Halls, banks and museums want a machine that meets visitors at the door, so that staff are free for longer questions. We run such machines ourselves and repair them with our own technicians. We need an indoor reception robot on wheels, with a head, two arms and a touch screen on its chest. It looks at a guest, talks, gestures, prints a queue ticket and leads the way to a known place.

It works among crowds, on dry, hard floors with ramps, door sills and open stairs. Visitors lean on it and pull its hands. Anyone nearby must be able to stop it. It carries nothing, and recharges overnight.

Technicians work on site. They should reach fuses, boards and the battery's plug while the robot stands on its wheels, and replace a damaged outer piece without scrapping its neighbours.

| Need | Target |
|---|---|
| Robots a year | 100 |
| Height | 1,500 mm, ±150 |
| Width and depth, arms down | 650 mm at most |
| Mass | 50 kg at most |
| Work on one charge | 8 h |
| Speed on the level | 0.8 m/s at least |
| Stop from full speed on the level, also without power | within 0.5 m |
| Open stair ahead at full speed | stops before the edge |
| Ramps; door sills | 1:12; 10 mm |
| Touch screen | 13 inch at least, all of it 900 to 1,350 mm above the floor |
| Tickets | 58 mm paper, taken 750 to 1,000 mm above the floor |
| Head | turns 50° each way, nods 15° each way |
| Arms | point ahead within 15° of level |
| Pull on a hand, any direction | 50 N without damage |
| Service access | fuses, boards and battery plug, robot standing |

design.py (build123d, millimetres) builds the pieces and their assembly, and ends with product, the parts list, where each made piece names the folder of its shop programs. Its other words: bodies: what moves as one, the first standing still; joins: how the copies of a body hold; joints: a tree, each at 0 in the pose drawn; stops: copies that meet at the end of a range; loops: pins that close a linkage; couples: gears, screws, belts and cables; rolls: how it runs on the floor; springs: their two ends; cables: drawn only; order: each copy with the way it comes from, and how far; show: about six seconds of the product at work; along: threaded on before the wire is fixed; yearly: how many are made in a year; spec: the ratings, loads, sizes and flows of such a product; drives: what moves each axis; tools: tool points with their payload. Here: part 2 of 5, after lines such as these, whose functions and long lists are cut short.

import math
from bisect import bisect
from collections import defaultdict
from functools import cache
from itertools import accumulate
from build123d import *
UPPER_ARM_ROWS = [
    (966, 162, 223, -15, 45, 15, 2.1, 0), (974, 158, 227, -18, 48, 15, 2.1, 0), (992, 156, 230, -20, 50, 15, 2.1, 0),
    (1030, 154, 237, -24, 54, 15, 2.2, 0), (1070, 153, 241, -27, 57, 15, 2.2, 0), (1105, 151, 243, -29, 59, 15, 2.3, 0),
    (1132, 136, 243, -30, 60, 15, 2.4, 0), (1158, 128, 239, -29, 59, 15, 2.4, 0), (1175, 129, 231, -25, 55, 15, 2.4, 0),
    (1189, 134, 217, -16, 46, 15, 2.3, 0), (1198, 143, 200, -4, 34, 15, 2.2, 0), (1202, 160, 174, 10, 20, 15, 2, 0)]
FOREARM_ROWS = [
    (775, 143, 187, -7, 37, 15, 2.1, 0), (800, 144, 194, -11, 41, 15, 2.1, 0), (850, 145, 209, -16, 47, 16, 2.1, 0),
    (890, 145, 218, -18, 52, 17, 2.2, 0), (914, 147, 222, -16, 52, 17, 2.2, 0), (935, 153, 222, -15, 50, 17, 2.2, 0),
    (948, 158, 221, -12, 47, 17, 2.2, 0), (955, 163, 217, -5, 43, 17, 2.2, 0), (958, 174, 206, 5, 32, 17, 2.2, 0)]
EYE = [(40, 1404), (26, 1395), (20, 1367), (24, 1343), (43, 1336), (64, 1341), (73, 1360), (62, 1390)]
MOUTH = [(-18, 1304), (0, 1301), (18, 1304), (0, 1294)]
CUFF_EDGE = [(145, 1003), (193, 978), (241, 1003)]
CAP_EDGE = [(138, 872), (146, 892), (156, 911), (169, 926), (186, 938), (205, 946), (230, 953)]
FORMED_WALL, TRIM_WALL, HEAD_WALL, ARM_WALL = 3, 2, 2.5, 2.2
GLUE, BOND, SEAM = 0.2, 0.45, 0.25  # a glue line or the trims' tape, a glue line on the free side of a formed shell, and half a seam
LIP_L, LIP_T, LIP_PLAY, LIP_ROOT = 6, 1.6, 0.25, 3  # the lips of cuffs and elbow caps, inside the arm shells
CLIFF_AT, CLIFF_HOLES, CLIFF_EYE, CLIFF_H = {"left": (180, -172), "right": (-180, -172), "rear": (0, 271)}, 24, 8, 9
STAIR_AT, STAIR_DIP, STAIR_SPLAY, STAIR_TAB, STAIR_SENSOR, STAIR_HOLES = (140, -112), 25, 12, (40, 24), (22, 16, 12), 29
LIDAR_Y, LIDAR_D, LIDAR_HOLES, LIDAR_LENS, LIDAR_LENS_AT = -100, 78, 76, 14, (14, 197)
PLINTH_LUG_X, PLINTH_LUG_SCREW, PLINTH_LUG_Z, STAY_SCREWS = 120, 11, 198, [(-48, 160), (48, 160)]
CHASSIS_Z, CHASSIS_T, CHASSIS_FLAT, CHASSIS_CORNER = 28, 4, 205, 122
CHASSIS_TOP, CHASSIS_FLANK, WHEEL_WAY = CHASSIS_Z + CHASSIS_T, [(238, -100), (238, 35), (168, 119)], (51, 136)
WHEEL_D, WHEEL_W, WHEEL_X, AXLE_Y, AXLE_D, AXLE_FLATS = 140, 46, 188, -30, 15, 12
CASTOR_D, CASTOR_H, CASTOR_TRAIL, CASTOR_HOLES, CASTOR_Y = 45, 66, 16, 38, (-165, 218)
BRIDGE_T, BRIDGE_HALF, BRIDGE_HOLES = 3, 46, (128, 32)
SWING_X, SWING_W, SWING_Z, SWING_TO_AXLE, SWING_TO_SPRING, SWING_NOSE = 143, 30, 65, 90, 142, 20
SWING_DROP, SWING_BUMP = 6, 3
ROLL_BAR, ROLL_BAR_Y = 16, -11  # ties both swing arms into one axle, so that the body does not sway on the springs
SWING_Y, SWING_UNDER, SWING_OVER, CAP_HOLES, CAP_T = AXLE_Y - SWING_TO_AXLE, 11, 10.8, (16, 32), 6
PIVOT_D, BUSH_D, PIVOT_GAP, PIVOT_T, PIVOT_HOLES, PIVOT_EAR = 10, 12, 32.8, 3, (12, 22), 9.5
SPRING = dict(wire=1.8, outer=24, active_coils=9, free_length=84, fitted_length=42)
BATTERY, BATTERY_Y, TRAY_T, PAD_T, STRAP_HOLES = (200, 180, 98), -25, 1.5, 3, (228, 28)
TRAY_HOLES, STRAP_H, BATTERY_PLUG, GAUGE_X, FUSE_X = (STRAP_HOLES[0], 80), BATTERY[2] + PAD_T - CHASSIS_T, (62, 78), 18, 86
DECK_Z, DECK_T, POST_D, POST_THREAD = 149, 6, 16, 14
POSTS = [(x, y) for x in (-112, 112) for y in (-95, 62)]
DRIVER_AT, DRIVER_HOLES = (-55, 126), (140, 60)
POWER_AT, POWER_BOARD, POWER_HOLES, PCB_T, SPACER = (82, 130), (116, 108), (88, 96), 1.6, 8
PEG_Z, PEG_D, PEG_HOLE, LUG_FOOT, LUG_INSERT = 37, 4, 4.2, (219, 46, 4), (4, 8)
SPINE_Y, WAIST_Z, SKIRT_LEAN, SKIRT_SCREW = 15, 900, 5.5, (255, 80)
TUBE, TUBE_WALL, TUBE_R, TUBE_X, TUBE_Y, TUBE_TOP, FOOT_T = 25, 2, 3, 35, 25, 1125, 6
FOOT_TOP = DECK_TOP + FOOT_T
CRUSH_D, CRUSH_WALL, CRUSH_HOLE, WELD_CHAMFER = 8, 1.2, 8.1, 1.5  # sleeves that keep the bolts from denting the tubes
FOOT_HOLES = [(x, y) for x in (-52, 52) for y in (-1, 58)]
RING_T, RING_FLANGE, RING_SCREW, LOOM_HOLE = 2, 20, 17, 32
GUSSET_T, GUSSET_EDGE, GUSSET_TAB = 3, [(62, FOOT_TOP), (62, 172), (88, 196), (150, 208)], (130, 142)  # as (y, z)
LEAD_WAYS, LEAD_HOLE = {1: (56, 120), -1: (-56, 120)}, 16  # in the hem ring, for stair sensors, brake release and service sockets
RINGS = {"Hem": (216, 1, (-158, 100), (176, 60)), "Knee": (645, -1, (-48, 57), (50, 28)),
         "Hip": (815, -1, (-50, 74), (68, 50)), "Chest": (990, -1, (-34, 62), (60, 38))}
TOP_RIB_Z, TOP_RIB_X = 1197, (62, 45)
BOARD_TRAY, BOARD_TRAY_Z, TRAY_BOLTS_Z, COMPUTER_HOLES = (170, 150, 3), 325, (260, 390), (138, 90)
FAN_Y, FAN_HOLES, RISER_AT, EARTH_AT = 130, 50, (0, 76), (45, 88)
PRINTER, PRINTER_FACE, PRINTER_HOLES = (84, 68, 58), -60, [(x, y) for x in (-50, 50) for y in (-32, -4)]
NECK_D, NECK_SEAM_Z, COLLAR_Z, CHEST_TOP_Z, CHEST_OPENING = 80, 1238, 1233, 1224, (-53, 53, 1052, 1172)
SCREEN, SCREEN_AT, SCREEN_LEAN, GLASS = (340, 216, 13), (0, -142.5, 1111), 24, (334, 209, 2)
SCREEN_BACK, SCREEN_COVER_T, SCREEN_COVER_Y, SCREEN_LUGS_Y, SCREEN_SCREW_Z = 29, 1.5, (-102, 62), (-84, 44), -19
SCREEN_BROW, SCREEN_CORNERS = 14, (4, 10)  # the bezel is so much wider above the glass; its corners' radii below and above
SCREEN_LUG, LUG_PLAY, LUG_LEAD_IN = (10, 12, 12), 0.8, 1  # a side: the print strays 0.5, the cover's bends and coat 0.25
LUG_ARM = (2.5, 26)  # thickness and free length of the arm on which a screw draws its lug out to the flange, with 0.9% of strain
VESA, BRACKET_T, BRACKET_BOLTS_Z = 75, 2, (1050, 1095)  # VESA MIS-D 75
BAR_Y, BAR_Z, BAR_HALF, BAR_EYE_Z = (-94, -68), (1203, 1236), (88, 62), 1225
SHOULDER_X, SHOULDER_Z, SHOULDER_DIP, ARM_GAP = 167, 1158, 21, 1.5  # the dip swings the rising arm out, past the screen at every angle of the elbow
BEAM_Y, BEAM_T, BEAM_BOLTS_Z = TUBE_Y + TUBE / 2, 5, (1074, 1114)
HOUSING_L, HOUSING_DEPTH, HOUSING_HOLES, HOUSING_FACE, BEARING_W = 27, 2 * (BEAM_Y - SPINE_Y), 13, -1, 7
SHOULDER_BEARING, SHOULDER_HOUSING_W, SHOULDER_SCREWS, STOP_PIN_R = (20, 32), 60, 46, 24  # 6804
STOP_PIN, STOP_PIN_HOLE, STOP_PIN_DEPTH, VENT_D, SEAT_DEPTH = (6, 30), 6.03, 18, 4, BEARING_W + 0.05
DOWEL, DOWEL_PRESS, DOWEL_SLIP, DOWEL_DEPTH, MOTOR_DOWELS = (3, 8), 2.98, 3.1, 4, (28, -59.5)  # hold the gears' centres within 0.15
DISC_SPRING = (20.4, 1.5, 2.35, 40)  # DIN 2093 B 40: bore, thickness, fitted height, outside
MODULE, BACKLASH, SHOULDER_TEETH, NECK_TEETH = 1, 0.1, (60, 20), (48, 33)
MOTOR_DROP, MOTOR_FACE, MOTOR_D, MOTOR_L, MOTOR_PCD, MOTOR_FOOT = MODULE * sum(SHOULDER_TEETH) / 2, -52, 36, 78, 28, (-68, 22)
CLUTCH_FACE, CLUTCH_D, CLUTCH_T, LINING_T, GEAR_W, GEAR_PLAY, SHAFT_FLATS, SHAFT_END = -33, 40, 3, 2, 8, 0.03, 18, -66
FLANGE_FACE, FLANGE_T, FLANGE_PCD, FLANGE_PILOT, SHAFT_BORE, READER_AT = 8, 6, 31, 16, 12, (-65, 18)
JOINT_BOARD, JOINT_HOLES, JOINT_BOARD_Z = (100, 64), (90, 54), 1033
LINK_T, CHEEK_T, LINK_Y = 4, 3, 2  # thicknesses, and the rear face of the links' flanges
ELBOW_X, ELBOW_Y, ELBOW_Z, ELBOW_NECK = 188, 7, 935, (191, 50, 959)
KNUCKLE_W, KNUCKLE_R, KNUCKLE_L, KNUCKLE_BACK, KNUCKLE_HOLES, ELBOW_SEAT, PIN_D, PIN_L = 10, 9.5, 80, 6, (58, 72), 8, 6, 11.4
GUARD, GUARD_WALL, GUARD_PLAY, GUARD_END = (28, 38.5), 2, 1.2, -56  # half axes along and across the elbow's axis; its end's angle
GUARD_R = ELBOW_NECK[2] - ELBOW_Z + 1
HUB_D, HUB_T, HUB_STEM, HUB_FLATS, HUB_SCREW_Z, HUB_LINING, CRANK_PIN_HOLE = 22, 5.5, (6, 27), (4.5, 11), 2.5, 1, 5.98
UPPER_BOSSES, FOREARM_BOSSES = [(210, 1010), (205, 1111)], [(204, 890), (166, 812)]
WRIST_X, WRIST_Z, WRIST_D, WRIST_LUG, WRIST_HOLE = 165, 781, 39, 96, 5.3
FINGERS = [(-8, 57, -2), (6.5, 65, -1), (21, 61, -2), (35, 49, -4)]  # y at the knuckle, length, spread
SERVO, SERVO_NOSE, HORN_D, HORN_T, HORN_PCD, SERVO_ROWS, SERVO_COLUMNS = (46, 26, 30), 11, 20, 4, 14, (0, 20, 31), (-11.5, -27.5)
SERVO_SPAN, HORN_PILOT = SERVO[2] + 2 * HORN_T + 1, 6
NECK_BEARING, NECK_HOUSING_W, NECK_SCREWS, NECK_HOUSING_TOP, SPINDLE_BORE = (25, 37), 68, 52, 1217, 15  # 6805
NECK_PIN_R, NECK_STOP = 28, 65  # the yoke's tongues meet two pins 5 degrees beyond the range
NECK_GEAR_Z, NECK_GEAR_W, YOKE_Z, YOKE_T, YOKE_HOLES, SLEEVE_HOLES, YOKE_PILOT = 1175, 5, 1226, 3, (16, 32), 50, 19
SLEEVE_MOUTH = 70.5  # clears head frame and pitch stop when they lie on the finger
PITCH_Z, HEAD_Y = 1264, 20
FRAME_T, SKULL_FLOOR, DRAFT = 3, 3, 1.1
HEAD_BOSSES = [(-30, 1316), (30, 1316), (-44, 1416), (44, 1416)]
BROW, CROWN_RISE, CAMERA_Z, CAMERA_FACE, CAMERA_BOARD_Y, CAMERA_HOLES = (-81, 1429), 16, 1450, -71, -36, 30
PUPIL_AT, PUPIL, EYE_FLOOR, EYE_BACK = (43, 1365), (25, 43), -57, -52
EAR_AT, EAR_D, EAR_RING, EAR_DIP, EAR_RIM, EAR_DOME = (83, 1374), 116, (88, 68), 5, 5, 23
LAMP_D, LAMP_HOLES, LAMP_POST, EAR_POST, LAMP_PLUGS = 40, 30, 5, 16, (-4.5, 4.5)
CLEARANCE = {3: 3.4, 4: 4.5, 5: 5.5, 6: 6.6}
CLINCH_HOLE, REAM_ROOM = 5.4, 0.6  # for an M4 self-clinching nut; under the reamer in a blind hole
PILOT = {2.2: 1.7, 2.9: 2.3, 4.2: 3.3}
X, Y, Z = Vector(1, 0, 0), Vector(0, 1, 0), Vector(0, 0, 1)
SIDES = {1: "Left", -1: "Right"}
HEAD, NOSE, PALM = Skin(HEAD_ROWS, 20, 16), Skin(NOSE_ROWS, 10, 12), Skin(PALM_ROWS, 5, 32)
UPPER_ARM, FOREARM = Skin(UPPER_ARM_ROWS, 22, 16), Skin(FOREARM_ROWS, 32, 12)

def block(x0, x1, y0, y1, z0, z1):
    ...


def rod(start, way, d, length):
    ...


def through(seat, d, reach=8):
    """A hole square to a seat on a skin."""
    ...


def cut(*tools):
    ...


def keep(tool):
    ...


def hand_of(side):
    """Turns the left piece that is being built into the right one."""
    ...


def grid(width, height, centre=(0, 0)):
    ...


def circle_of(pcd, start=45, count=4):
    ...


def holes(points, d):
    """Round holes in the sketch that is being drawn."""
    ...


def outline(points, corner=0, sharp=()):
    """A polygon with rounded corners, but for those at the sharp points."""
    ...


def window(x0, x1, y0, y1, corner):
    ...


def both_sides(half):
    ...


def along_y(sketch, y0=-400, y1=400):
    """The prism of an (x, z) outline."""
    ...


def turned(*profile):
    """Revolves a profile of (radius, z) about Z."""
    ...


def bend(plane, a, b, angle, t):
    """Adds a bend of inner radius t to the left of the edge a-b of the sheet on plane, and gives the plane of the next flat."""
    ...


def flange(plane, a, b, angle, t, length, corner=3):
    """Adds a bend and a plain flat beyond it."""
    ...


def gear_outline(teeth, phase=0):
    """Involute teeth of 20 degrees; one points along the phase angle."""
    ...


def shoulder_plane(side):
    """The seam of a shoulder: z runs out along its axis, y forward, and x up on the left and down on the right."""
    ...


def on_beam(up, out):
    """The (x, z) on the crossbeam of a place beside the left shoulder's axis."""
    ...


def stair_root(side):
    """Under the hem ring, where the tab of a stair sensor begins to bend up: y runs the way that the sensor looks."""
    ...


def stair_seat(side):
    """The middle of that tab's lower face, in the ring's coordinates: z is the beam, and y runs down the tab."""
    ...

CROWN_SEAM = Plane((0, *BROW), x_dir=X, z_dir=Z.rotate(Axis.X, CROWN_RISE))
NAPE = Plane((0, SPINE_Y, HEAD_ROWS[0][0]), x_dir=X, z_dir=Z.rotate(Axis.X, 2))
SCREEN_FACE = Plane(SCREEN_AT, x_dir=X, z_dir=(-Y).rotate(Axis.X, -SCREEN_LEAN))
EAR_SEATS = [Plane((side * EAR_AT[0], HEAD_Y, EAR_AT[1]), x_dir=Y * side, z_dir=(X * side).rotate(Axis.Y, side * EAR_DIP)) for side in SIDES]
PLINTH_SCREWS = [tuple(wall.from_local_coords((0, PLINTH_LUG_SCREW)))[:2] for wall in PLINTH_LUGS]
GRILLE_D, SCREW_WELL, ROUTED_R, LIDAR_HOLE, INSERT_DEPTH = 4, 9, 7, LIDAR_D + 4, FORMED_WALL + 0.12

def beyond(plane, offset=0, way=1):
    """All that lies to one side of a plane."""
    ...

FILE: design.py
# ---------------------------------------------------------------- screen
def make_screen_housing():
    """The bezel with the sensor bar on top; its face is z = 0."""
    width, height, depth = SCREEN
    upright, lug_x = SCREEN_FACE.location.inverse(), width / 2 - 1 - SCREEN_COVER_T - LUG_PLAY
    (deep, wide, high), (arm_t, arm_l), (low_y, high_y) = SCREEN_LUG, LUG_ARM, SCREEN_LUGS_Y
    with BuildPart() as bar:
        foot = [(-BAR_HALF[0], BAR_Z[0]), (BAR_HALF[0], BAR_Z[0])]
        add(along_y(outline(both_sides([(BAR_HALF[1], BAR_Z[1]), (BAR_HALF[1] + 10, BAR_Z[0] + 12), foot[1]]), 8, foot), *BAR_Y))
    with BuildSketch() as eyes:
        with Locations((-34, BAR_EYE_Z)):
            SlotOverall(40, 10)
        with Locations((27, BAR_EYE_Z)):
            RectangleRounded(10, 10, 1)
    with BuildPart() as rail:  # anchored in the middle, with a lug on a springy arm at each end
        with BuildSketch(Plane.XY.offset(-depth - 1)):
            add([window(lug_x - arm_t, lug_x, low_y, high_y, 0), *(window(lug_x - deep, lug_x, y - wide / 2, y + wide / 2, 0) for y in SCREEN_LUGS_Y)])
        extrude(amount=-high)
        chamfer(rail.faces().sort_by(Axis.X)[-1].edges().sort_by(Axis.Z)[0], LUG_LEAD_IN)
        add(block(lug_x - 6, lug_x, low_y + wide / 2 + arm_l, high_y - wide / 2 - arm_l, -depth, -depth - high))
        cut(*(rod((lug_x, y, SCREEN_SCREW_Z), -X, PILOT[2.9], deep) for y in SCREEN_LUGS_Y))
    with BuildPart() as housing:
        with BuildSketch() as bezel:
            add(window(-width / 2, width / 2, -height / 2, height / 2 + SCREEN_BROW, 0))
            for end, radius in zip((0, -1), SCREEN_CORNERS):
                fillet(bezel.vertices().group_by(Axis.Y)[end], radius)
        extrude(amount=-depth)
        chamfer(housing.faces().sort_by(Axis.Z)[-1].edges(), 0.8)
        add([upright * bar.part, block(-10, 10, SCREEN_COVER_Y[1] + 0.5, height / 2, -depth, -SCREEN_BACK + 2)])
        cut(block(-GLASS[0] / 2 - 0.2, GLASS[0] / 2 + 0.2, -GLASS[1] / 2 - 0.2, GLASS[1] / 2 + 0.2, 0, -GLASS[2]))
        cut(block(-165, 165, -100, 100, 0, 2 - depth), block(-158, 158, SCREEN_COVER_Y[0] + 6, SCREEN_COVER_Y[1] - 6, 0, -depth))
        add([rail.part, rail.part.mirror(Plane.YZ)])
        cut(upright * block(-57, 45, BAR_Y[0] + 2, BAR_Y[1], BAR_EYE_Z - 7, BAR_EYE_Z + 7), upright * along_y(eyes.sketch, BAR_Y[0] - 2, BAR_Y[0] + 3))
        cut(block(-6, 6, SCREEN_COVER_Y[1] - 6, height / 2 + 20, -depth - 2, -SCREEN_BACK + 5))  # the camera lead's duct
    return housing.part


def make_screen_cover():
    t, (y0, y1) = SCREEN_COVER_T, SCREEN_COVER_Y
    x, y0, y1, rise = SCREEN[0] / 2 - 1 - 2 * t, y0 + 2 * t, y1 - 2 * t, SCREEN_BACK - SCREEN[2] - 2 * t
    floor = Plane.XY.offset(-SCREEN_BACK)
    with BuildPart() as cover:
        with BuildSketch(floor):
            add(window(-x, x, y0, y1, 0))
            holes(grid(VESA, VESA), CLEARANCE[4])
            holes([(0, 0)], LOOM_HOLE)
        extrude(amount=t)
        for a, b in (((x, y1 - 1), (x, y0 + 1)), ((-x, y0 + 1), (-x, y1 - 1)), ((1 - x, y1), (x - 1, y1)), ((x - 1, y0), (1 - x, y0))):
            flange(floor, a, b, 90, t, rise, 1)
        cut(*(rod((-200, y, SCREEN_SCREW_Z), X, CLEARANCE[3], 400) for y in SCREEN_LUGS_Y), block(-6, 6, y1, y1 + 5, 0, 7 - SCREEN_BACK))
    return cover.part


# ---------------------------------------------------------------- arm shells
def above(edge):
    """All that lies above a curve of (x, z), as a prism along Y."""
    with BuildSketch() as region:
        with BuildLine():
            Spline(edge)
            Polyline(edge[-1], (260, edge[-1][1]), (260, 1300), (110, 1300), (110, edge[0][1]), edge[0])
        make_face()
    return along_y(region.sketch, -60, 90)


def shell_bosses(skin, spots, way):
    """Adds bosses that clamp the link's flange: pilots in front, screw wells behind. The first also clamps a tab."""
    faces = [LINK_Y - LINK_T] * 2 if way < 0 else [LINK_Y + 2, LINK_Y]
    add([rod((x, y, z), Y * way, 10, 70) & skin.solid(ARM_WALL / 2) for (x, z), y in zip(spots, faces)])
    if way < 0:
        cut(*(rod((x, y, z), -Y, PILOT[2.9], 7.5) for (x, z), y in zip(spots, faces)))
    else:
        cut(*(rod((x, start, z), Y, d, 70) for x, z in spots for start, d in ((LINK_Y, CLEARANCE[3]), (LINK_Y + 5, 6.5))))


def tab_to(skin, spot, end_z):
    """Adds the tab by which a shell screw holds an elbow cap down"""
    x, z = spot
    add(block(x - 4.5, x + 4.5, LINK_Y, LINK_Y + 2, z + math.copysign(5, z - end_z), end_z) & skin.solid(ARM_WALL / 2))
    cut(rod((x, LINK_Y, z), Y, CLEARANCE[3], 2))


def elbow_slot(y0, z0):
    return block(ELBOW_X - PIN_L / 2, ELBOW_X + PIN_L / 2, y0, 36, z0, 975)


def elbow_ball(grow, inner):
    """A sector of an oval ball about the elbow's axis, behind it and outside a radius."""
    start = Plane((ELBOW_X, ELBOW_Y, ELBOW_Z)).rotated((GUARD_END, 0, 0))
    with BuildPart() as ball:
        with BuildSketch(start):
            Ellipse(GUARD[0] + grow, GUARD[1] + grow)
            add(window(-50, 50, inner, 50, 0), mode=Mode.INTERSECT)
        revolve(axis=Axis(start.origin, X), revolution_arc=90 - GUARD_END)
    return ball.part


@cache
def make_upper_arm_shell(way, side=1):
    with BuildPart() as shell:
        if side < 0:
            add(make_upper_arm_shell(way, 1))
        else:
            seam = shoulder_plane(1)
            add(UPPER_ARM.shell(0, ARM_WALL, lid=True))
            add(rod(seam.origin, seam.z_dir, 130, ARM_GAP + ARM_WALL) & UPPER_ARM.solid(ARM_WALL / 2))
            keep((Pos(0, 0, SEAM) * above(CUFF_EDGE)) & block(100, 300, SPINE_Y + way * 0.1, way * 100, 900, 1250) & beyond(seam, ARM_GAP))
            cut(rod(seam.origin, seam.z_dir, 2 * STOP_PIN_R + STOP_PIN[0] + 3, 5))
            shell_bosses(UPPER_ARM, UPPER_BOSSES, way)
        hand_of(side)
    return shell.part


LIP_OUT, LIP_IN = ARM_WALL + LIP_PLAY, ARM_WALL + LIP_PLAY + LIP_T


@cache
def make_cuff(side):
    """The upper arm's shells close round its lip; its guard, inside the elbow cap, covers the gap behind the bent elbow."""
    neck_x, neck_d, neck_z = ELBOW_NECK
    low, (x, z) = UPPER_ARM_ROWS[0][0], UPPER_BOSSES[0]
    with BuildPart() as cuff:
        if side < 0:
            add(make_cuff(1))
        else:
            add(UPPER_ARM.solid())
            cut(Pos(0, 0, LIP_L) * above(CUFF_EDGE))
            cut(above(CUFF_EDGE) - UPPER_ARM.solid(LIP_OUT))
            add(rod((neck_x, SPINE_Y, neck_z), Z, neck_d, low - neck_z))
            cut(UPPER_ARM.solid(LIP_IN) & block(100, 300, -60, 90, low + ARM_WALL, 1020),
                rod((neck_x, SPINE_Y, neck_z + ARM_WALL), Z, neck_d - 2 * ARM_WALL, 10), elbow_slot(-0.5, 950))
            add((elbow_ball(0, GUARD_R) - elbow_ball(-GUARD_WALL, GUARD_R - 1)) & block(100, 300, -60, 90, 880, neck_z))
            tab = [(x - 6, neck_z + 1), (x + 1.5, neck_z + 1), (x + 1.5, low + 1), (x + 8, low + 1), (x + 14, low + 10), (x + 14, low + 20),
                   (x + 4.5, z - 5), (x + 4.5, z + 5), (x - 6, z + 5)]  # from floor and wall up to the lower shell screw
            add(along_y(outline(tab), LINK_Y, LINK_Y + 2))
            cut(rod((x, LINK_Y, z), Y, CLEARANCE[3], 2))
        hand_of(side)
    return cuff.part


@cache
def make_forearm_shell(way, side=1):
    with BuildPart() as shell:
        if side < 0:
            add(make_forearm_shell(way, 1))
        else:
            add(FOREARM.shell(0, ARM_WALL, lid=True))
            keep(block(120, 250, SPINE_Y + way * 0.1, way * 58, 700, 1000) - Pos(0, 0, -SEAM) * above(CAP_EDGE))
            if way < 0:
                cut(elbow_slot(-30, ELBOW_Z - 7))
            shell_bosses(FOREARM, FOREARM_BOSSES, way)
        hand_of(side)
    return shell.part


@cache
def make_elbow_cap(side):
    """The forearm's shells close round its lip"""
    down = Vector(1, 0, -2).normalized()
    with BuildPart() as cap:
        if side < 0:
            add(make_elbow_cap(1))
        else:
            add(FOREARM.shell(0, LIP_IN, lid=True))
            keep(Pos(down * LIP_L) * above(CAP_EDGE))
            cut(block(120, 250, -50, 80, 850, 970) - above(CAP_EDGE) - FOREARM.solid(LIP_OUT))
            cut(FOREARM.solid(ARM_WALL) & Pos(-down * LIP_ROOT) * above(CAP_EDGE))
            cut(elbow_slot(-30, ELBOW_Z - 7), elbow_ball(GUARD_PLAY, GUARD_R - GUARD_PLAY))  # knuckle and guard fill these
            tab_to(FOREARM, FOREARM_BOSSES[0], 970)
        hand_of(side)
    return cap.part


def finger(root, way, length, r0, r1, joints):
    """A tapering finger with a round tip and a line at each joint."""
    radius = lambda s: r0 + (r1 - r0) * s / (length - r1)
    lines = [(radius(length * j) - depth, length * j + step) for j in joints for step, depth in ((-0.8, 0), (0, 0.8), (0.8, 0))]
    with BuildPart() as digit:
        with BuildSketch(Plane.XZ):
            with BuildLine():
                Polyline((0, length), (0, -6), (r0 - 2, -6), (r0, 0), *lines, (r1, length - r1))
                RadiusArc((r1, length - r1), (0, length), -r1)
            make_face()
        revolve(axis=Axis.Z)
    return Plane(root, z_dir=way).location * digit.part


@cache
def make_hand(side):
    with BuildPart() as wrist:
        Cylinder(WRIST_D / 2, 24, align=(Align.CENTER, Align.CENTER, Align.MAX))
        fillet(wrist.edges().sort_by(Axis.Z)[0], 15)
        fillet(wrist.edges().sort_by(Axis.Z)[-1], 3)
        revolve(Plane.XZ.rotated((0, 0, 90 - WRIST_LUG / 2)) * window(12, 16, -1, 10.5, 0), Axis.Z, WRIST_LUG)  # the stop lug
    with BuildPart() as hand:
        if side < 0:
            add(make_hand(1))
        else:
            add(PALM.solid())
            add(Pos(WRIST_X, SPINE_Y, FOREARM_ROWS[0][0] - 1.5) * wrist.part)
            add(rod((WRIST_X, SPINE_Y, WRIST_Z), -Z, 18, 10))
            add([finger((148.5, y, 696), (-20, spread, -60), length, 6.6, 5.2, (0.08, 0.42, 0.7)) for y, length, spread in FINGERS])
            add(finger((157, 1, 757), (-9, -21, -42), 54, 9.5, 8, ()))
            add(finger((149, -18.5, 717), (-11, -6, -41), 44, 7, 5.5, (0.14, 0.52)))
            cut(rod((WRIST_X, SPINE_Y, WRIST_Z), -Z, 6, 13))  # for an M5 heat-set insert
        hand_of(side)
    return hand.part


# ---------------------------------------------------------------- neck and head shells
def make_neck_sleeve():
    """Turns with the yoke; its top is a ball about the pitch axis, which is z = 0."""
    r, low, top, floor = NECK_D / 2, NECK_SEAM_Z + 1 - PITCH_Z, 16, YOKE_Z + YOKE_T - PITCH_Z
    inner = r - HEAD_WALL
    with BuildPart() as sleeve:
        with BuildSketch(Plane.XZ):
            with BuildLine():
                Polyline((inner, 0), (inner, low), (r - 1, low), (r, low + 1), (r, 0))
                arcs = [CenterArc((0, 0), radius, 0, math.degrees(math.asin(top / radius))) for radius in (r, inner)]
                Line(arcs[0] @ 1, arcs[1] @ 1)
            make_face()
        revolve(axis=Axis.Z)
        cut(rod((0, 0, 0), Z, SLEEVE_MOUTH, top))
        for way in (-1, 1):  # feet on the yoke
            add([rod((0, way * SLEEVE_HOLES / 2, floor), Z, 8, low + 3 - floor),
                 block(-3.5, 3.5, way * SLEEVE_HOLES / 2, way * (inner + 1), low, low + 3)])
            cut(rod((0, way * SLEEVE_HOLES / 2, floor), Z, CLEARANCE[3], 20))
    return sleeve.part


def eye_outline(side=1, grow=0):
    centre = Vector(PUPIL_AT)
    points = [Vector(p) + (Vector(p) - centre).normalized() * grow for p in EYE]
    return Face(Wire([Edge.make_spline([Vector(side * p.X, p.Y) for p in points], periodic=True)]))


def mouth_outline(grow=0):
    with BuildSketch() as mouth:
        with BuildLine():
            left, top, right, bottom = (Vector(p) for p in MOUTH)
            corners = [corner + Vector(side * grow, up * (0.8 + grow)) for corner, side in ((left, -1), (right, 1)) for up in (1, -1)]
            ThreePointArc(corners[0], top + Y * grow, corners[2])
            ThreePointArc(corners[1], bottom - Y * grow, corners[3])
            Line(*corners[:2])
            Line(*corners[2:])
        make_face()
    return mouth.sketch


def make_face_shell():
    frame = SPINE_Y - SERVO[1] / 2 - FRAME_T
    with BuildPart() as face:
        add(HEAD.shell(0, HEAD_WALL, lid=True))
        keep(beyond(CROWN_SEAM, -GLUE, -1))
        add([rod(seat.origin - seat.z_dir * HEAD_WALL, seat.z_dir, EAR_D + 2 * HEAD_WALL, 40) & HEAD.solid(HEAD_WALL / 2) for seat in EAR_SEATS])
        cut(*(rod(seat.origin, seat.z_dir, EAR_D + 1, 40) for seat in EAR_SEATS))
        cut(*(through(seat, EAR_RING[0]) for seat in EAR_SEATS))
        keep(block(-150, 150, -150, HEAD_Y - 0.1, 1200, 1500))
        add(NOSE.solid() - HEAD.solid(HEAD_WALL / 2))
        add([rod((x, frame, z), -Y, 10, 100) & HEAD.solid(HEAD_WALL / 2) for x, z in HEAD_BOSSES])
        cut(*(rod((x, frame, z), -Y, PILOT[4.2], 14) for x, z in HEAD_BOSSES))
        cut(*(along_y(opening, -120, EYE_BACK + 12) for opening in (eye_outline(1, 0.15), eye_outline(-1, 0.15), mouth_outline(0.15))))
    return face.part


def drafted(x, y, z, d, length=130):
    """A cone along Y, from its small end, with the mould's draft."""
    return Solid.make_cone(d / 2, d / 2 + length * math.tan(math.radians(DRAFT)), length, Plane((x, y, z), z_dir=Y))


def skull_wells():
    """The mould's pins for the four screws"""
    frame = SPINE_Y - SERVO[1] / 2
    return [rod((x, frame, z), Y, CLEARANCE[4], SKULL_FLOOR) + drafted(x, frame + SKULL_FLOOR, z, SCREW_WELL) for x, z in HEAD_BOSSES]


def make_skull():
    with BuildPart() as skull:
        add(HEAD.shell(0, HEAD_WALL, lid=True))
        keep(block(-150, 150, HEAD_Y + 0.1, 150, 1200, 1500) & beyond(CROWN_SEAM, -GLUE, -1) & beyond(NAPE))
        cut(*(through(seat, EAR_D + 1, 40) for seat in EAR_SEATS))
        add([drafted(x, SPINE_Y - SERVO[1] / 2, z, SCREW_WELL + 3.2) & HEAD.solid(HEAD_WALL / 2) for x, z in HEAD_BOSSES])
        cut(*skull_wells())
    return skull.part


def make_crown():
    """The forehead panel with the camera's hood; its rim is z = 0."""
    with BuildPart() as hood:
        for back, r in ((0, 12), (40, 25)):
            peak, foot = CAMERA_Z + r * math.sqrt(2), BROW[1]
            corners = [(foot - peak, foot), (peak - foot, foot)]
            with BuildSketch(Plane.XZ.offset(-CAMERA_FACE - back)):
                add(outline([*corners, (0, peak)], r, corners))
        loft(ruled=True)
    with BuildPart() as crown:
        add(HEAD.shell(0, HEAD_WALL, lid=True))
        add(hood.part - HEAD.solid(HEAD_WALL / 2))
        add([rod((side * CAMERA_HOLES / 2, CAMERA_BOARD_Y, CAMERA_Z), -Y, 6, 40) & HEAD.solid(HEAD_WALL / 4) for side in SIDES])
        keep(beyond(CROWN_SEAM))
        cut(rod((0, CAMERA_FACE + 1.5, CAMERA_Z), -Y, 17, 20), rod((0, CAMERA_BOARD_Y, CAMERA_Z), -Y, 14.5, 50))
        cut(*(rod((side * CAMERA_HOLES / 2, CAMERA_BOARD_Y, CAMERA_Z), -Y, PILOT[2.2], 7) for side in SIDES))
    with BuildPart() as laid_flat:
        add(crown.part.transform_shape(CROWN_SEAM.forward_transform))
    return laid_flat.part


def lamp_posts(plane, length=LAMP_POST):
    """Adds the two posts that carry a lamp board"""
    feet = [plane.from_local_coords((side * LAMP_HOLES / 2, 0, length)) for side in SIDES]
    add([rod(foot, -plane.z_dir, 5.5, length) for foot in feet])
    cut(*(rod(foot, -plane.z_dir, PILOT[2.2], LAMP_POST + 1) for foot in feet))


def eye_back(side):
    return Plane((side * PUPIL_AT[0], EYE_BACK + 6, PUPIL_AT[1] + 2), x_dir=Z, z_dir=Y)


def make_eye(side):
    """A diffusing bowl, flush with the face at its rim."""
    with BuildSketch(Plane.XZ.offset(-EYE_FLOOR)) as floor:
        add(eye_outline(1, -6))
    with BuildPart() as eye:
        add(along_y(eye_outline(), -120, EYE_BACK + 6))
        keep(HEAD.solid())
        loft([floor.sketch.face(), Plane.XZ.offset(88) * eye_outline(1, -0.5)], mode=Mode.SUBTRACT)
        lamp_posts(eye_back(1))
        hand_of(side)
    return eye.part


def make_pupil():
    with BuildPart() as pupil:
        for z, share in ((0, 1), (2.5, 0.95), (5, 0.78), (7, 0.48), (7.8, 0.15)):
            with BuildSketch(Plane.XY.offset(z)):
                Ellipse(PUPIL[0] / 2 * share, PUPIL[1] / 2 * share)
        loft()
    return pupil.part


def make_mouth():
    with BuildPart() as mouth:
        add(along_y(mouth_outline(), -120, -58))
        keep(HEAD.solid(HEAD_WALL / 4))
    return mouth.part


def ear_zone(inner, outer, *underside):
    """Revolves the part of the ear's dome between two radii, closed by a profile from the outside in."""
    rise = EAR_DOME - EAR_RIM
    ball = ((EAR_D / 2) ** 2 + rise ** 2) / (2 * rise)
    dome = [(r, EAR_DOME - ball + math.sqrt(ball ** 2 - r ** 2)) for r in (inner, (inner + outer) / 2, outer)]
    with BuildSketch(Plane.XZ) as profile:
        with BuildLine():
            ThreePointArc(*dome)
            Polyline(dome[-1], *underside, dome[0])
        make_face()
    revolve(profile.sketch, Axis.Z)


def make_ear_rim():
    r, ring = EAR_D / 2, EAR_RING[0] / 2 + 0.1
    with BuildPart() as rim:
        ear_zone(ring, r, (r, 0), (r - 6, 0), (r - 8, 5), (ring - 4, 7), (ring - 4, 9), (ring, 9))
    return rim.part


def make_ear_light():
    outer, inner = (d / 2 for d in EAR_RING)
    with BuildPart() as light:
        ear_zone(inner, outer, (outer, 9), (0, 9), (0, 12), (inner, 12))
        lamp_posts(Plane((0, 0, 9), x_dir=X, z_dir=-Z), EAR_POST)
    return light.part


def make_ear_cap():
    r = EAR_RING[1] / 2 - 0.1
    with BuildPart() as cap:
        ear_zone(0, r, (r, 12), (r - 3, 12), (r - 3, 16), (10, 20), (0, 20))
    return cap.part


# ---------------------------------------------------------------- running gear
BRIDGE_SCREWS = [p for y in CASTOR_Y for p in grid(*BRIDGE_HOLES, (0, y))]
PIVOT_SCREWS = [p for side in SIDES for p in grid(*PIVOT_HOLES, (side * SWING_X, SWING_Y))]
TRAY_SCREWS = grid(*TRAY_HOLES, (0, BATTERY_Y))
STRAP_SCREWS, DRIVER_SCREWS, POWER_SCREWS = grid(*STRAP_HOLES, (0, BATTERY_Y)), grid(*DRIVER_HOLES, DRIVER_AT), grid(*POWER_HOLES, POWER_AT)
LUG_SCREWS = [(side * LUG_FOOT[0], LUG_FOOT[1]) for side in SIDES]
CLIFF_SCREWS = [(x + side * CLIFF_HOLES / 2, y) for x, y in CLIFF_AT.values() for side in SIDES]
STAIR_SCREWS = [(side * STAIR_HOLES / 2, 0) for side in SIDES]
ROLL_BAR_SCREWS = [side * SWING_X + way * CAP_HOLES[0] / 2 for side in SIDES for way in (-1, 1)]
LIDAR_SCREWS, FAN_SCREWS = grid(LIDAR_HOLES, LIDAR_HOLES, (0, LIDAR_Y)), grid(FAN_HOLES, FAN_HOLES, (0, FAN_Y))
STOP_D, STEM_D, STEM_HOLE, SPRING_SEAT = 18, 10, 13, (26, 4)  # the spring post's two stops, its stem and its head
STEM_HOLE_Y, ROLL_BAR_L = SWING_TO_SPRING + 0.8, 2 * SWING_X + SWING_W
DROP, BUMP = ((SWING_TO_SPRING + STOP_D / 2) * math.tan(math.radians(angle)) for angle in (SWING_DROP, SWING_BUMP))
DROP_STOP_H = round(SWING_Z - SWING_UNDER / math.cos(math.radians(SWING_DROP)) - DROP - CHASSIS_TOP, 1)
BUMP_STOP_H = round(SWING_Z + SWING_OVER + BUMP - CHASSIS_TOP, 1)
SPRING_TOP_H = SWING_Z + SWING_OVER + SPRING["fitted_length"] - CHASSIS_TOP

# Turned rings: bore, outside, length
SLEEVES = {"Drop stop": (STEM_D - 0.08, STOP_D, DROP_STOP_H), "Neck spacer": (NECK_BEARING[0] + 0.1, 28.6, HOUSING_L - 2 * BEARING_W),
           "Bearing spacer": (SHOULDER_BEARING[0] + 0.1, 23.6, HOUSING_L - 2 * BEARING_W),
           "Clutch spacer": (SHOULDER_BEARING[0] + 0.1, 23.6, HOUSING_FACE - HOUSING_L - CLUTCH_FACE)}


def tapped_end(d, depth, z, way):
    """The profile of a blind tapped hole in the end at z, from its mouth to the drill's point."""
    core = {3: 2.5, 6: 5}[d] / 2
    return [(d / 2, z), (d / 2, z + way * depth), (core, z + way * depth), (core, z + way * (depth + 3)), (0, z + way * (depth + 3 + 0.6 * core))]


def make_chassis_plate():
    with BuildPart() as plate:
        with BuildSketch() as sketch:
            RegularPolygon(CHASSIS_FLAT, 3, major_radius=False, rotation=90)
            fillet(sketch.vertices(), CHASSIS_CORNER)
            add(outline(both_sides(CHASSIS_FLANK)))
            Rectangle(2 * CHASSIS_FLANK[0][0], 4 * CHASSIS_FLAT, mode=Mode.INTERSECT)  # the front cover's mouth passes the flanks
            with Locations(*((side * WHEEL_X, AXLE_Y) for side in SIDES)):
                RectangleRounded(*WHEEL_WAY, 8, mode=Mode.SUBTRACT)
            x, front, back = BATTERY[0] / 2 + 1.5, BATTERY_Y - BATTERY[1] / 2 - 4, BATTERY_Y + BATTERY[1] / 2 + 4
            plug_way = [(BATTERY_PLUG[0] + dx, back + dy) for dx, dy in ((15, 0), (15, 9), (-15, 9), (-15, 0))]
            add(outline(both_sides([(43, -260), (43, front), (x, front), (x, back)]) + plug_way, 3), mode=Mode.SUBTRACT)  # front castor and battery
            holes([(0, CASTOR_Y[1])], 86)
            holes(POSTS + [(side * SWING_X, SWING_Y + SWING_TO_SPRING) for side in SIDES], CLEARANCE[6])
            holes(CLIFF_AT.values(), CLIFF_EYE)
            holes(PIVOT_SCREWS + BRIDGE_SCREWS + STRAP_SCREWS + TRAY_SCREWS + DRIVER_SCREWS + LUG_SCREWS, 4)
            holes(POWER_SCREWS + CLIFF_SCREWS, 3)
        extrude(amount=CHASSIS_T)
    return plate.part


def hat(half, depth, height, t, foot):
    """Adds the legs and feet of a hat section whose top lies on z = height, with half between its middle and a leg."""
    top = Plane.XY.offset(height)
    for side in SIDES:
        leg = flange(top, (side * (half - t), side * depth / 2), (side * (half - t), -side * depth / 2), -90, t, height - 3 * t, 0)
        flange(leg, (-depth / 2, height - 3 * t), (depth / 2, height - 3 * t), 90, t, foot)


def make_castor_bridge():
    height = CASTOR_H - CHASSIS_TOP
    with BuildPart() as bridge:
        with BuildSketch(Plane.XY.offset(height)):
            Rectangle(2 * (BRIDGE_HALF - BRIDGE_T), 54)
            holes(grid(CASTOR_HOLES, CASTOR_HOLES), CLEARANCE[5])
        extrude(amount=BRIDGE_T)
        hat(BRIDGE_HALF, 54, height, BRIDGE_T, 21)
        cut(*(rod(p, Z, CLEARANCE[4], BRIDGE_T) for p in grid(*BRIDGE_HOLES)))
    return bridge.part


def make_battery_tray():
    """Screwed under the chassis, so that the battery comes out with it."""
    x, y = BATTERY[0] / 2 - 4, BATTERY[1] / 2
    with BuildPart() as tray:
        with BuildSketch():
            Rectangle(2 * x, 2 * y)
            RectangleRounded(TRAY_HOLES[0] + 18, TRAY_HOLES[1] + 20, 3)
            holes(grid(*TRAY_HOLES), CLEARANCE[4])
            holes(grid(*STRAP_HOLES), 6)  # room for the tips of the strap's screws
        extrude(amount=TRAY_T)
        for way in (-1, 1):
            flange(Plane.XY, (-way * x, way * y), (way * x, way * y), 90, TRAY_T, 22)
    return tray.part


def make_battery_strap():
    half, height = BATTERY[0] / 2 + 0.5, STRAP_H
    with BuildPart() as strap:
        with BuildSketch(Plane.XY.offset(height)):
            Rectangle(2 * (half - TRAY_T), 50)
        extrude(amount=TRAY_T)
        hat(half, 50, height, TRAY_T, 19.5)
        cut(*(rod(p, Z, CLEARANCE[4], TRAY_T) for p in grid(*STRAP_HOLES)))
    return strap.part


def make_battery_pad():
    """Foam of 4 mm, which the strap squeezes to 3."""
    with BuildPart() as pad:
        with BuildSketch():
            RectangleRounded(180, 46, 4)
        extrude(amount=PAD_T + 1)
    return pad.part


def make_pivot_bracket():
    x, height = PIVOT_GAP / 2 - PIVOT_T, SWING_Z - CHASSIS_TOP
    with BuildPart() as bracket:
        with BuildSketch():
            Rectangle(2 * x, 42)
            holes(grid(*PIVOT_HOLES), CLEARANCE[4])
        extrude(amount=PIVOT_T)
        for side in SIDES:
            flange(Plane.XY, (side * x, side * 16), (side * x, -side * 16), 90, PIVOT_T, height + PIVOT_EAR - 2 * PIVOT_T, 10)
        cut(rod((-30, 0, height), X, PIVOT_D, 60))
    return bracket.part


def make_swing_arm():
    """The pivot is the X axis; the hub motor's flatted axle lies in the slot."""
    with BuildPart() as arm:
        with BuildSketch(Plane.XY.offset(-SWING_UNDER)):
            add(window(-SWING_W / 2, SWING_W / 2, -SWING_NOSE, SWING_TO_SPRING + 16, 2))
            holes(grid(*CAP_HOLES, (0, SWING_TO_AXLE)) + [(side * CAP_HOLES[0] / 2, ROLL_BAR_Y) for side in SIDES], 6)
            holes([(0, STEM_HOLE_Y)], STEM_HOLE)
        extrude(amount=SWING_UNDER + SWING_OVER)
        cut(block(-20, 20, SWING_TO_AXLE - AXLE_D / 2 - 0.1, SWING_TO_AXLE + AXLE_D / 2 + 0.1, (WHEEL_D - AXLE_FLATS) / 2 - SWING_Z, 20))
        cut(rod((-20, 0, 0), X, BUSH_D, 40))
        chamfer([e for e in arm.edges().filter_by(GeomType.CIRCLE) if abs(e.radius - BUSH_D / 2) < 0.01], 0.4)
    return arm.part


def make_stabiliser_bar():
    with BuildPart() as bar:
        with BuildSketch():
            Rectangle(ROLL_BAR_L, ROLL_BAR)
            holes([(x, 0) for x in ROLL_BAR_SCREWS], CLEARANCE[6])
        extrude(amount=ROLL_BAR / 2, both=True)
    return bar.part


def make_axle_cap():
    with BuildPart() as cap:
        with BuildSketch():
            RectangleRounded(SWING_W + 6, 52, 4)
            holes(grid(*CAP_HOLES), CLEARANCE[6])
        extrude(amount=CAP_T)
    return cap.part


CLIP_X, CLIP_GROOVE, PIN_END = PIVOT_GAP / 2 + PIVOT_T + 0.2, (8, 1.1), 3.6  # groove for DIN 6799 8


def make_pivot_pin():
    r, floor, wall, tip = PIVOT_D / 2 - 0.02, CLIP_GROOVE[0] / 2, CLIP_X + CLIP_GROOVE[1], CLIP_X + PIN_END
    end = [(r, CLIP_X), (floor, CLIP_X), (floor, wall), (r, wall), (r, tip - 0.6), (r - 0.6, tip), (0, tip)]
    with BuildPart() as pin:
        turned(*[(radius, -z) for radius, z in end[::-1]], *end)
    return pin.part


def make_spring_post():
    """Guides the spring and seats it; its shoulder is the wheel's bump stop."""
    stem, stop, seat, top = STEM_D / 2, STOP_D / 2, SPRING_SEAT[0] / 2, SPRING_TOP_H + SPRING_SEAT[1]
    with BuildPart() as post:
        turned(*tapped_end(6, POST_THREAD, 0, 1)[::-1], (stem - 0.5, 0), (stem, 0.5), (stem, BUMP_STOP_H), (stop, BUMP_STOP_H),
               (stop, SPRING_TOP_H), (seat, SPRING_TOP_H), (seat, top - 0.5), (seat - 0.5, top), (0, top))
    return post.part


def make_sleeve(bore, outside, length, edge=0.3):
    """A plain turned ring with a lead-in, and its outer edges broken."""
    with BuildPart() as sleeve:
        turned((bore / 2, 0), (outside / 2, 0), (outside / 2, length), (bore / 2, length))
        if edge:
            chamfer(sleeve.edges().filter_by(GeomType.CIRCLE).sort_by(lambda e: e.radius + e.arc_center.Z)[1:], edge)
    return sleeve.part


def make_drop_stop():
    return make_sleeve(*SLEEVES["Drop stop"])


def make_deck_post():
    r, length = POST_D / 2, DECK_Z - CHASSIS_TOP
    with BuildPart() as post:
        turned(*tapped_end(6, POST_THREAD, 0, 1)[::-1], (r - 0.5, 0), (r, 0.5), (r, length - 0.5), (r - 0.5, length),
               *tapped_end(6, POST_THREAD, length, -1))
    return post.part


def make_deck():
    with BuildPart() as deck:
        with BuildSketch():
            add(outline(both_sides([(124, 76), (124, -110), (52, -152)]), 10))
            holes(POSTS, CLEARANCE[6])
            holes(FOOT_HOLES, 6)
            holes(LIDAR_SCREWS, 4)
        extrude(amount=DECK_T)
    return deck.part


# ---------------------------------------------------------------- column
def make_column_foot():
    with BuildPart() as foot:
        with BuildSketch():
            add(window(-63, 63, -11, 68, 8))
            holes(FOOT_HOLES, CLEARANCE[6])
            holes([(side * TUBE_X, TUBE_Y) for side in SIDES], 10)
        extrude(amount=FOOT_T)
    return foot.part


def make_column_tube():
    with BuildPart() as tube:
        with BuildSketch():
            RectangleRounded(TUBE, TUBE, TUBE_R)
            RectangleRounded(TUBE - 2 * TUBE_WALL, TUBE - 2 * TUBE_WALL, TUBE_R - TUBE_WALL, mode=Mode.SUBTRACT)
        extrude(amount=TUBE_TOP - FOOT_TOP)
        cut(*(rod((0, -TUBE, z - FOOT_TOP), Y, CRUSH_HOLE, 2 * TUBE) for z in TRAY_BOLTS_Z + BEAM_BOLTS_Z))
        cut(*(rod((-TUBE, 0, z - FOOT_TOP), X, CRUSH_HOLE, 2 * TUBE) for z in BRACKET_BOLTS_Z))
        mouths = [e for e in tube.edges().filter_by(GeomType.CIRCLE) if abs(math.hypot(e.arc_center.X, e.arc_center.Y) - TUBE / 2) < 0.01]
        chamfer(mouths, WELD_CHAMFER)  # for the sleeves' welds, which are dressed flush
    return tube.part


def make_crush_sleeve():
    return make_sleeve(CRUSH_D - 2 * CRUSH_WALL, CRUSH_D, TUBE, 0)


def make_hem_gusset():
    """Stands on the foot behind a tube: the hem ring lies on the pair, which gives it its height and level. The sketch is (y, z)."""
    back, top, (y0, y1) = TUBE_Y + TUBE / 2, RINGS["Hem"][0], GUSSET_TAB
    with BuildPart() as gusset:
        with BuildSketch():
            add(outline([*GUSSET_EDGE, (GUSSET_EDGE[-1][0], top), (back + 4, top), (back, top - 4), (back, FOOT_TOP + 5), (back + 5, FOOT_TOP)]))
            add(window(y0, y1, top, top + RING_T, 0))
        extrude(amount=GUSSET_T)
    return gusset.part


def make_ring(name):
    """A bulkhead welded on the tubes, with a flange for each shell half; the hem's also has the tabs of the stair sensors."""
    z, up, *ends = RINGS[name]
    front, back = ends[0][0] + 2 * RING_T, ends[1][0] - 2 * RING_T
    half = STAIR_TAB[0] / 2
    tab_edge = [tuple(stair_root(1).from_local_coords((u, 0)))[:2] for u in (half + 10, -90)]
    flank = {"Hem": [(120, front), *tab_edge, (228, -30), (150, 70), (100, back)], "Knee": [(82, front), (88, 0), (52, back)],
             "Hip": [(96, front), (122, 8), (84, back)], "Chest": [(86, front), (106, 15), (72, back)]}[name]
    with BuildPart() as ring:
        with BuildSketch():
            add(outline(both_sides(flank), 6))
            with Locations(*((side * TUBE_X, TUBE_Y) for side in SIDES)):
                RectangleRounded(TUBE + 0.3, TUBE + 0.3, 2, mode=Mode.SUBTRACT)
            holes([RISER_AT if name == "Hem" else (0, TUBE_Y)], LOOM_HOLE)
            if name == "Hem":
                holes([(0, FAN_Y)], 56)
                holes(FOOT_HOLES, 13)  # the foot's screws and their driver pass here
                holes([*FAN_SCREWS, EARTH_AT], CLINCH_HOLE)
                holes(PLINTH_SCREWS + STAY_SCREWS, CLEARANCE[4])
                holes(LEAD_WAYS.values(), LEAD_HOLE)
                with Locations(*((side * TUBE_X, sum(GUSSET_TAB) / 2) for side in SIDES)):
                    Rectangle(GUSSET_T + 0.3, GUSSET_TAB[1] - GUSSET_TAB[0] + 1, mode=Mode.SUBTRACT)
            if name == "Hip":
                holes(PRINTER_HOLES, CLINCH_HOLE)
        extrude(amount=RING_T)
        for way, y, (_, x), d in ((-1, front, ends[0], CLEARANCE[4]), (1, back, ends[1], CLINCH_HOLE)):
            flange(Plane.XY, (-way * (x + 8), y), (way * (x + 8), y), 90 * up, RING_T, RING_FLANGE + 2)
            cut(*(rod((side * x, y, RING_T / 2 + up * RING_SCREW), Y * way, d, 10) for side in SIDES))
        for side in SIDES if name == "Hem" else ():
            flange(stair_root(side), (-half, 0), (half, 0), 90 - STAIR_DIP, RING_T, STAIR_TAB[1])
            seat = stair_seat(side)
            cut(*(rod(seat.from_local_coords(p), -seat.z_dir, 3, RING_T) for p in STAIR_SCREWS))
    return ring.part


def make_board_tray():
    with BuildPart() as tray:
        with BuildSketch():
            RectangleRounded(*BOARD_TRAY[:2], 8)
            holes([(side * TUBE_X, z - BOARD_TRAY_Z) for side in SIDES for z in TRAY_BOLTS_Z], CLEARANCE[5])
            holes(grid(*COMPUTER_HOLES), CLINCH_HOLE)
        extrude(amount=BOARD_TRAY[2])
    return tray.part


def make_screen_bracket(side):
    """Bolted to the outside of a tube; its flange, on z = 0, has two of the VESA 75 holes."""
    t, inner = BRACKET_T, TUBE_X + TUBE / 2
    web = SCREEN_FACE.offset(-SCREEN_BACK - t)
    local = lambda y, z: tuple(web.to_local_coords(Vector(0, y, z)))[1:]
    root = [(-46, -t), (46, -t)]
    leg = [*root, local(TUBE_Y + 10, BRACKET_BOLTS_Z[1] + 14), local(TUBE_Y + 10, BRACKET_BOLTS_Z[0] - 12),
           local(TUBE_Y - 14, BRACKET_BOLTS_Z[0] - 12), local(-55, 1078)]
    with BuildPart() as bracket:
        with BuildSketch():
            add(window(22, inner - t, -46, 46, 0))
            holes(grid(VESA, VESA)[2:], CLINCH_HOLE)
        extrude(amount=t)
        bend(Plane.XY, (inner - t, 46), (inner - t, -46), -90, t)
        extrude(Plane.YZ.offset(inner) * outline(leg, 6, root), amount=t, dir=X)
        cut(*(rod((inner, *local(TUBE_Y, z)), X, CLEARANCE[5], t) for z in BRACKET_BOLTS_Z))
        hand_of(side)
    return bracket.part


HOUSING_MID = HOUSING_FACE - HOUSING_L / 2
NECK_MID = NECK_HOUSING_TOP - HOUSING_L / 2
mirrored = lambda spots: [(side * x, z) for side in SIDES for x, z in spots]
BEAM_SHOULDER_SCREWS = mirrored([on_beam(*p) for p in grid(SHOULDER_SCREWS, HOUSING_HOLES, (0, HOUSING_MID))])
BEAM_MOTOR_SCREWS = mirrored([on_beam(way * MOTOR_FOOT[1] / 2 - MOTOR_DROP, MOTOR_FOOT[0]) for way in (-1, 1)])
BEAM_READER_SCREWS = mirrored([on_beam(way * READER_AT[1] / 2, READER_AT[0]) for way in (-1, 1)])
BEAM_NECK_SCREWS = grid(NECK_SCREWS, HOUSING_HOLES, (0, NECK_MID))
BEAM_DOWELS = mirrored([(NECK_SCREWS / 2, NECK_MID), *(on_beam(way * SHOULDER_SCREWS / 2, HOUSING_MID) for way in (-1, 1)),
                        *(on_beam(way * MOTOR_DOWELS[0] / 2 - MOTOR_DROP, MOTOR_DOWELS[1]) for way in (-1, 1))])
BEAM_SERVO_SCREWS = [(x, NECK_GEAR_Z + z) for x in SERVO_ROWS[::2] for z in SERVO_COLUMNS]
BEAM_BOARD_SCREWS, BEAM_BOLTS = grid(*JOINT_HOLES, (0, JOINT_BOARD_Z)), mirrored([(TUBE_X, z) for z in BEAM_BOLTS_Z])
BEAM_WINDOW, ARM_WAY, ARM_HOLE = (0, 1086), on_beam(0, -88), 16  # cable ways through the crossbeam


def make_crossbeam():
    """Carries both shoulder drives and the neck; the sketch's y is the robot's z."""
    edge = [(54, 1000), (54, 1085), on_beam(-64, -52), on_beam(-30, -3), on_beam(30, -3), on_beam(30, -80), (34, NECK_HOUSING_TOP)]
    with BuildPart() as beam:
        with BuildSketch():
            add(outline(both_sides(edge), 5))
            for side in SIDES:
                gear_way = [on_beam(up, out) for up, out in ((-24, -36), (24, -36), (24, -48), (-24, -48))]
                add(outline([(side * x, z) for x, z in gear_way], 2.5), mode=Mode.SUBTRACT)
            add(window(-17, 17, NECK_GEAR_Z - 2, NECK_GEAR_Z + NECK_GEAR_W + 3, 2.5), mode=Mode.SUBTRACT)
            holes([BEAM_WINDOW], LOOM_HOLE)
            holes(mirrored([ARM_WAY]), ARM_HOLE)
            holes(BEAM_BOLTS, CLEARANCE[5])
            holes(BEAM_SHOULDER_SCREWS + BEAM_MOTOR_SCREWS + BEAM_NECK_SCREWS, CLEARANCE[4])
            holes(BEAM_READER_SCREWS + BEAM_SERVO_SCREWS, CLEARANCE[3])
            holes(BEAM_BOARD_SCREWS, 3)
            holes(BEAM_DOWELS, DOWEL_PRESS)
            for x, d in zip(TOP_RIB_X, (CLEARANCE[4], 4)):
                holes(mirrored([(x, TOP_RIB_Z)]), d)
        extrude(amount=BEAM_T)
    return beam.part


# ---------------------------------------------------------------- shoulder and neck drives
def reamed_blind(start, way, d, depth):
    """Cuts a reamed hole, and the flat end of its drilled hole."""
    cut(rod(start, way, d, depth), rod(start, way, round(d - 0.2, 1), depth + REAM_ROOM))


def bearing_block(width, screws, outside, pin_r):
    """Two H7 seats about Z with a shoulder between them, stepped holes for stop pins, and screw and dowel holes in the foot."""
    r, end = outside / 2, HOUSING_L / 2
    half = [(r - 2, end - SEAT_DEPTH), (r, end - SEAT_DEPTH), (r, end - 0.4), (r + 0.4, end), (0, end)]
    with BuildPart() as bore:
        turned(*[(radius, -z) for radius, z in half[::-1]], *half)
    with BuildPart() as housing:
        with BuildSketch():
            RectangleRounded(width, HOUSING_DEPTH, 2)
            holes([(-pin_r, 0), (pin_r, 0)], VENT_D)
        extrude(amount=end, both=True)
        cut(bore.part)
        for side in SIDES:
            reamed_blind((side * pin_r, 0, end), -Z, STOP_PIN_HOLE, STOP_PIN_DEPTH)
            reamed_blind((side * screws / 2, -HOUSING_DEPTH / 2, 0), Y, DOWEL_SLIP, DOWEL_DEPTH)
        for x, z in grid(screws, HOUSING_HOLES):
            cut(rod((x, -HOUSING_DEPTH / 2, z), Y, 4, 10), rod((x, -HOUSING_DEPTH / 2, z), Y, 3.3, 13))
    return housing.part


def make_shoulder_housing():
    return bearing_block(SHOULDER_HOUSING_W, SHOULDER_SCREWS, SHOULDER_BEARING[1], STOP_PIN_R)


def make_neck_housing():
    return bearing_block(NECK_HOUSING_W, NECK_SCREWS, NECK_BEARING[1], NECK_PIN_R)


GEAR_FACE = CLUTCH_FACE - CLUTCH_T - LINING_T
CLUTCH_BACK = GEAR_FACE - GEAR_W - LINING_T - CLUTCH_T
THREAD_START, SPRING_FACE, NUT_W = CLUTCH_BACK - 1, CLUTCH_BACK - DISC_SPRING[2], 6
THREAD_END, FLATS_END = THREAD_START - NUT_W - 3, CLUTCH_FACE + 2
SHOULDER_SHAFT = [(8, SHAFT_END), (8, THREAD_END), (9.2, THREAD_END), (10, THREAD_END + 0.8),
                  (10, HOUSING_FACE), (11.5, HOUSING_FACE), (11.5, FLANGE_FACE - FLANGE_T), (20, FLANGE_FACE - FLANGE_T), (20, FLANGE_FACE),
                  (FLANGE_PILOT / 2, FLANGE_FACE), (FLANGE_PILOT / 2, FLANGE_FACE + LINK_T + 0.5)]


def hollow_shaft(profile, bore):
    """Turns a profile with a bore through it, and lead-ins at both ends."""
    (r0, z0), (r1, z1), r = profile[0], profile[-1], bore / 2
    turned((r, z0 + 0.5), (r + 0.5, z0), (r0 - 0.5, z0), (r0, z0 + 0.5), *profile[1:-1], (r1, z1 - 0.5), (r1 - 0.5, z1), (r + 0.5, z1), (r, z1 - 0.5))


def make_shoulder_shaft():
    """Hollow for the arm's cable; two flats drive the clutch plates, and the nut's M20 x 1 thread runs out under the spring, which it centres."""
    with BuildPart() as shaft:
        hollow_shaft(SHOULDER_SHAFT, SHAFT_BORE)
        cut(*(block(-11, 11, way * SHAFT_FLATS / 2, way * 11, SHAFT_END, FLATS_END) for way in (-1, 1)))
        cut(*(rod((*p, 0), Z, 4, FLANGE_FACE) for p in circle_of(FLANGE_PCD)))
    return shaft.part


def make_bearing_spacer():
    return make_sleeve(*SLEEVES["Bearing spacer"])


def make_clutch_spacer():
    return make_sleeve(*SLEEVES["Clutch spacer"])


def make_clutch_plate(outside=CLUTCH_D, shaft=SHOULDER_BEARING[0], flats=SHAFT_FLATS):
    with BuildPart() as plate:
        with BuildSketch() as drive:
            Circle(shaft / 2 + 0.1)
            Rectangle(30, flats + 0.2, mode=Mode.INTERSECT)
            hole = drive.sketch_local
            Circle(outside / 2, mode=Mode.REPLACE)
            add(hole, mode=Mode.SUBTRACT)
        extrude(amount=CLUTCH_T)
    return plate.part


def make_elbow_clutch_plate():
    return make_clutch_plate(HUB_D, HUB_STEM[0], HUB_FLATS[0])


def make_shoulder_gear():
    """Free on the shaft; the linings carry its torque and slip at 11 N m."""
    with BuildPart() as gear:
        extrude(gear_outline(SHOULDER_TEETH[0]), amount=GEAR_W, dir=Z)
        Hole(SHOULDER_BEARING[0] / 2 + GEAR_PLAY)
    return gear.part


PINION_W, PINION_L, PINION_HUB, MOTOR_SHAFT, MOTOR_PILOT, MOTOR_BRACKET_T = 10, 18, 16, 8, 18, 3


def make_shoulder_pinion():
    with BuildPart() as pinion:
        extrude(gear_outline(SHOULDER_TEETH[1], 180 / SHOULDER_TEETH[1]), amount=PINION_W, dir=Z)
        add(rod((0, 0, 0), Z, PINION_HUB, PINION_L))
        cut(rod((0, 0, 0), Z, MOTOR_SHAFT, PINION_L), rod((0, 0, (PINION_W + PINION_L) / 2), Y, 4, 10))
    return pinion.part


def make_motor_bracket():
    t, wall = MOTOR_BRACKET_T, 2 * MOTOR_BRACKET_T - HOUSING_DEPTH / 2
    root = [(-19, wall), (19, wall)]
    with BuildPart() as bracket:
        with BuildSketch():
            add(outline([*root, (19, 19), (-19, 19)], 8, root))
            holes([(0, 0)], MOTOR_PILOT)
            holes(circle_of(MOTOR_PCD), CLEARANCE[3])
        extrude(amount=t)
        flange(Plane.XY, root[1], root[0], -90, t, 22)
        cut(*(rod((way * MOTOR_FOOT[1] / 2, wall, MOTOR_FOOT[0] - MOTOR_FACE), -Y, CLINCH_HOLE, 10) for way in (-1, 1)))
        cut(*(rod((way * MOTOR_DOWELS[0] / 2, wall, MOTOR_DOWELS[1] - MOTOR_FACE), -Y, DOWEL_SLIP, 10) for way in (-1, 1)))
    return bracket.part


NECK_FACE, YOKE_FACE = NECK_HOUSING_TOP - NECK_GEAR_Z, YOKE_Z - NECK_GEAR_Z
NECK_SPINDLE = [(12.5, 0), (12.5, NECK_FACE), (14, NECK_FACE), (14, YOKE_FACE - FLANGE_T), (22, YOKE_FACE - FLANGE_T), (22, YOKE_FACE),
                (YOKE_PILOT / 2, YOKE_FACE), (YOKE_PILOT / 2, YOKE_FACE + 1.5)]
NECK_HUB, NECK_LAND, NECK_HUB_TOP, NECK_SET_Z, SPINDLE_FLAT = 38, 28.5, NECK_FACE - HOUSING_L, 10, 12


def make_neck_spindle():
    with BuildPart() as spindle:
        hollow_shaft(NECK_SPINDLE, SPINDLE_BORE)
        cut(block(-10, 10, -SPINDLE_FLAT, -15, NECK_SET_Z - 3, NECK_SET_Z + 3))
        cut(*(rod((*p, YOKE_FACE), -Z, 3, FLANGE_T) for p in grid(*YOKE_HOLES)))
    return spindle.part


def make_neck_spacer():
    return make_sleeve(*SLEEVES["Neck spacer"])


def make_neck_gear():
    with BuildPart() as gear:
        extrude(gear_outline(NECK_TEETH[0]), amount=NECK_GEAR_W, dir=Z)
        add([rod((0, 0, 0), Z, NECK_HUB, NECK_HUB_TOP - 1), rod((0, 0, 0), Z, NECK_LAND, NECK_HUB_TOP)])
        cut(rod((0, 0, 0), Z, NECK_BEARING[0] + 0.04, NECK_HUB_TOP), rod((0, 0, NECK_SET_Z), -Y, 4, 20))
    return gear.part


def make_neck_pinion():
    with BuildPart() as pinion:
        extrude(gear_outline(NECK_TEETH[1], 90), amount=NECK_GEAR_W, dir=Z)
        cut(rod((0, 0, 0), Z, HORN_PILOT, NECK_GEAR_W), *(rod(p, Z, CLEARANCE[3], NECK_GEAR_W) for p in circle_of(HORN_PCD)))
    return pinion.part
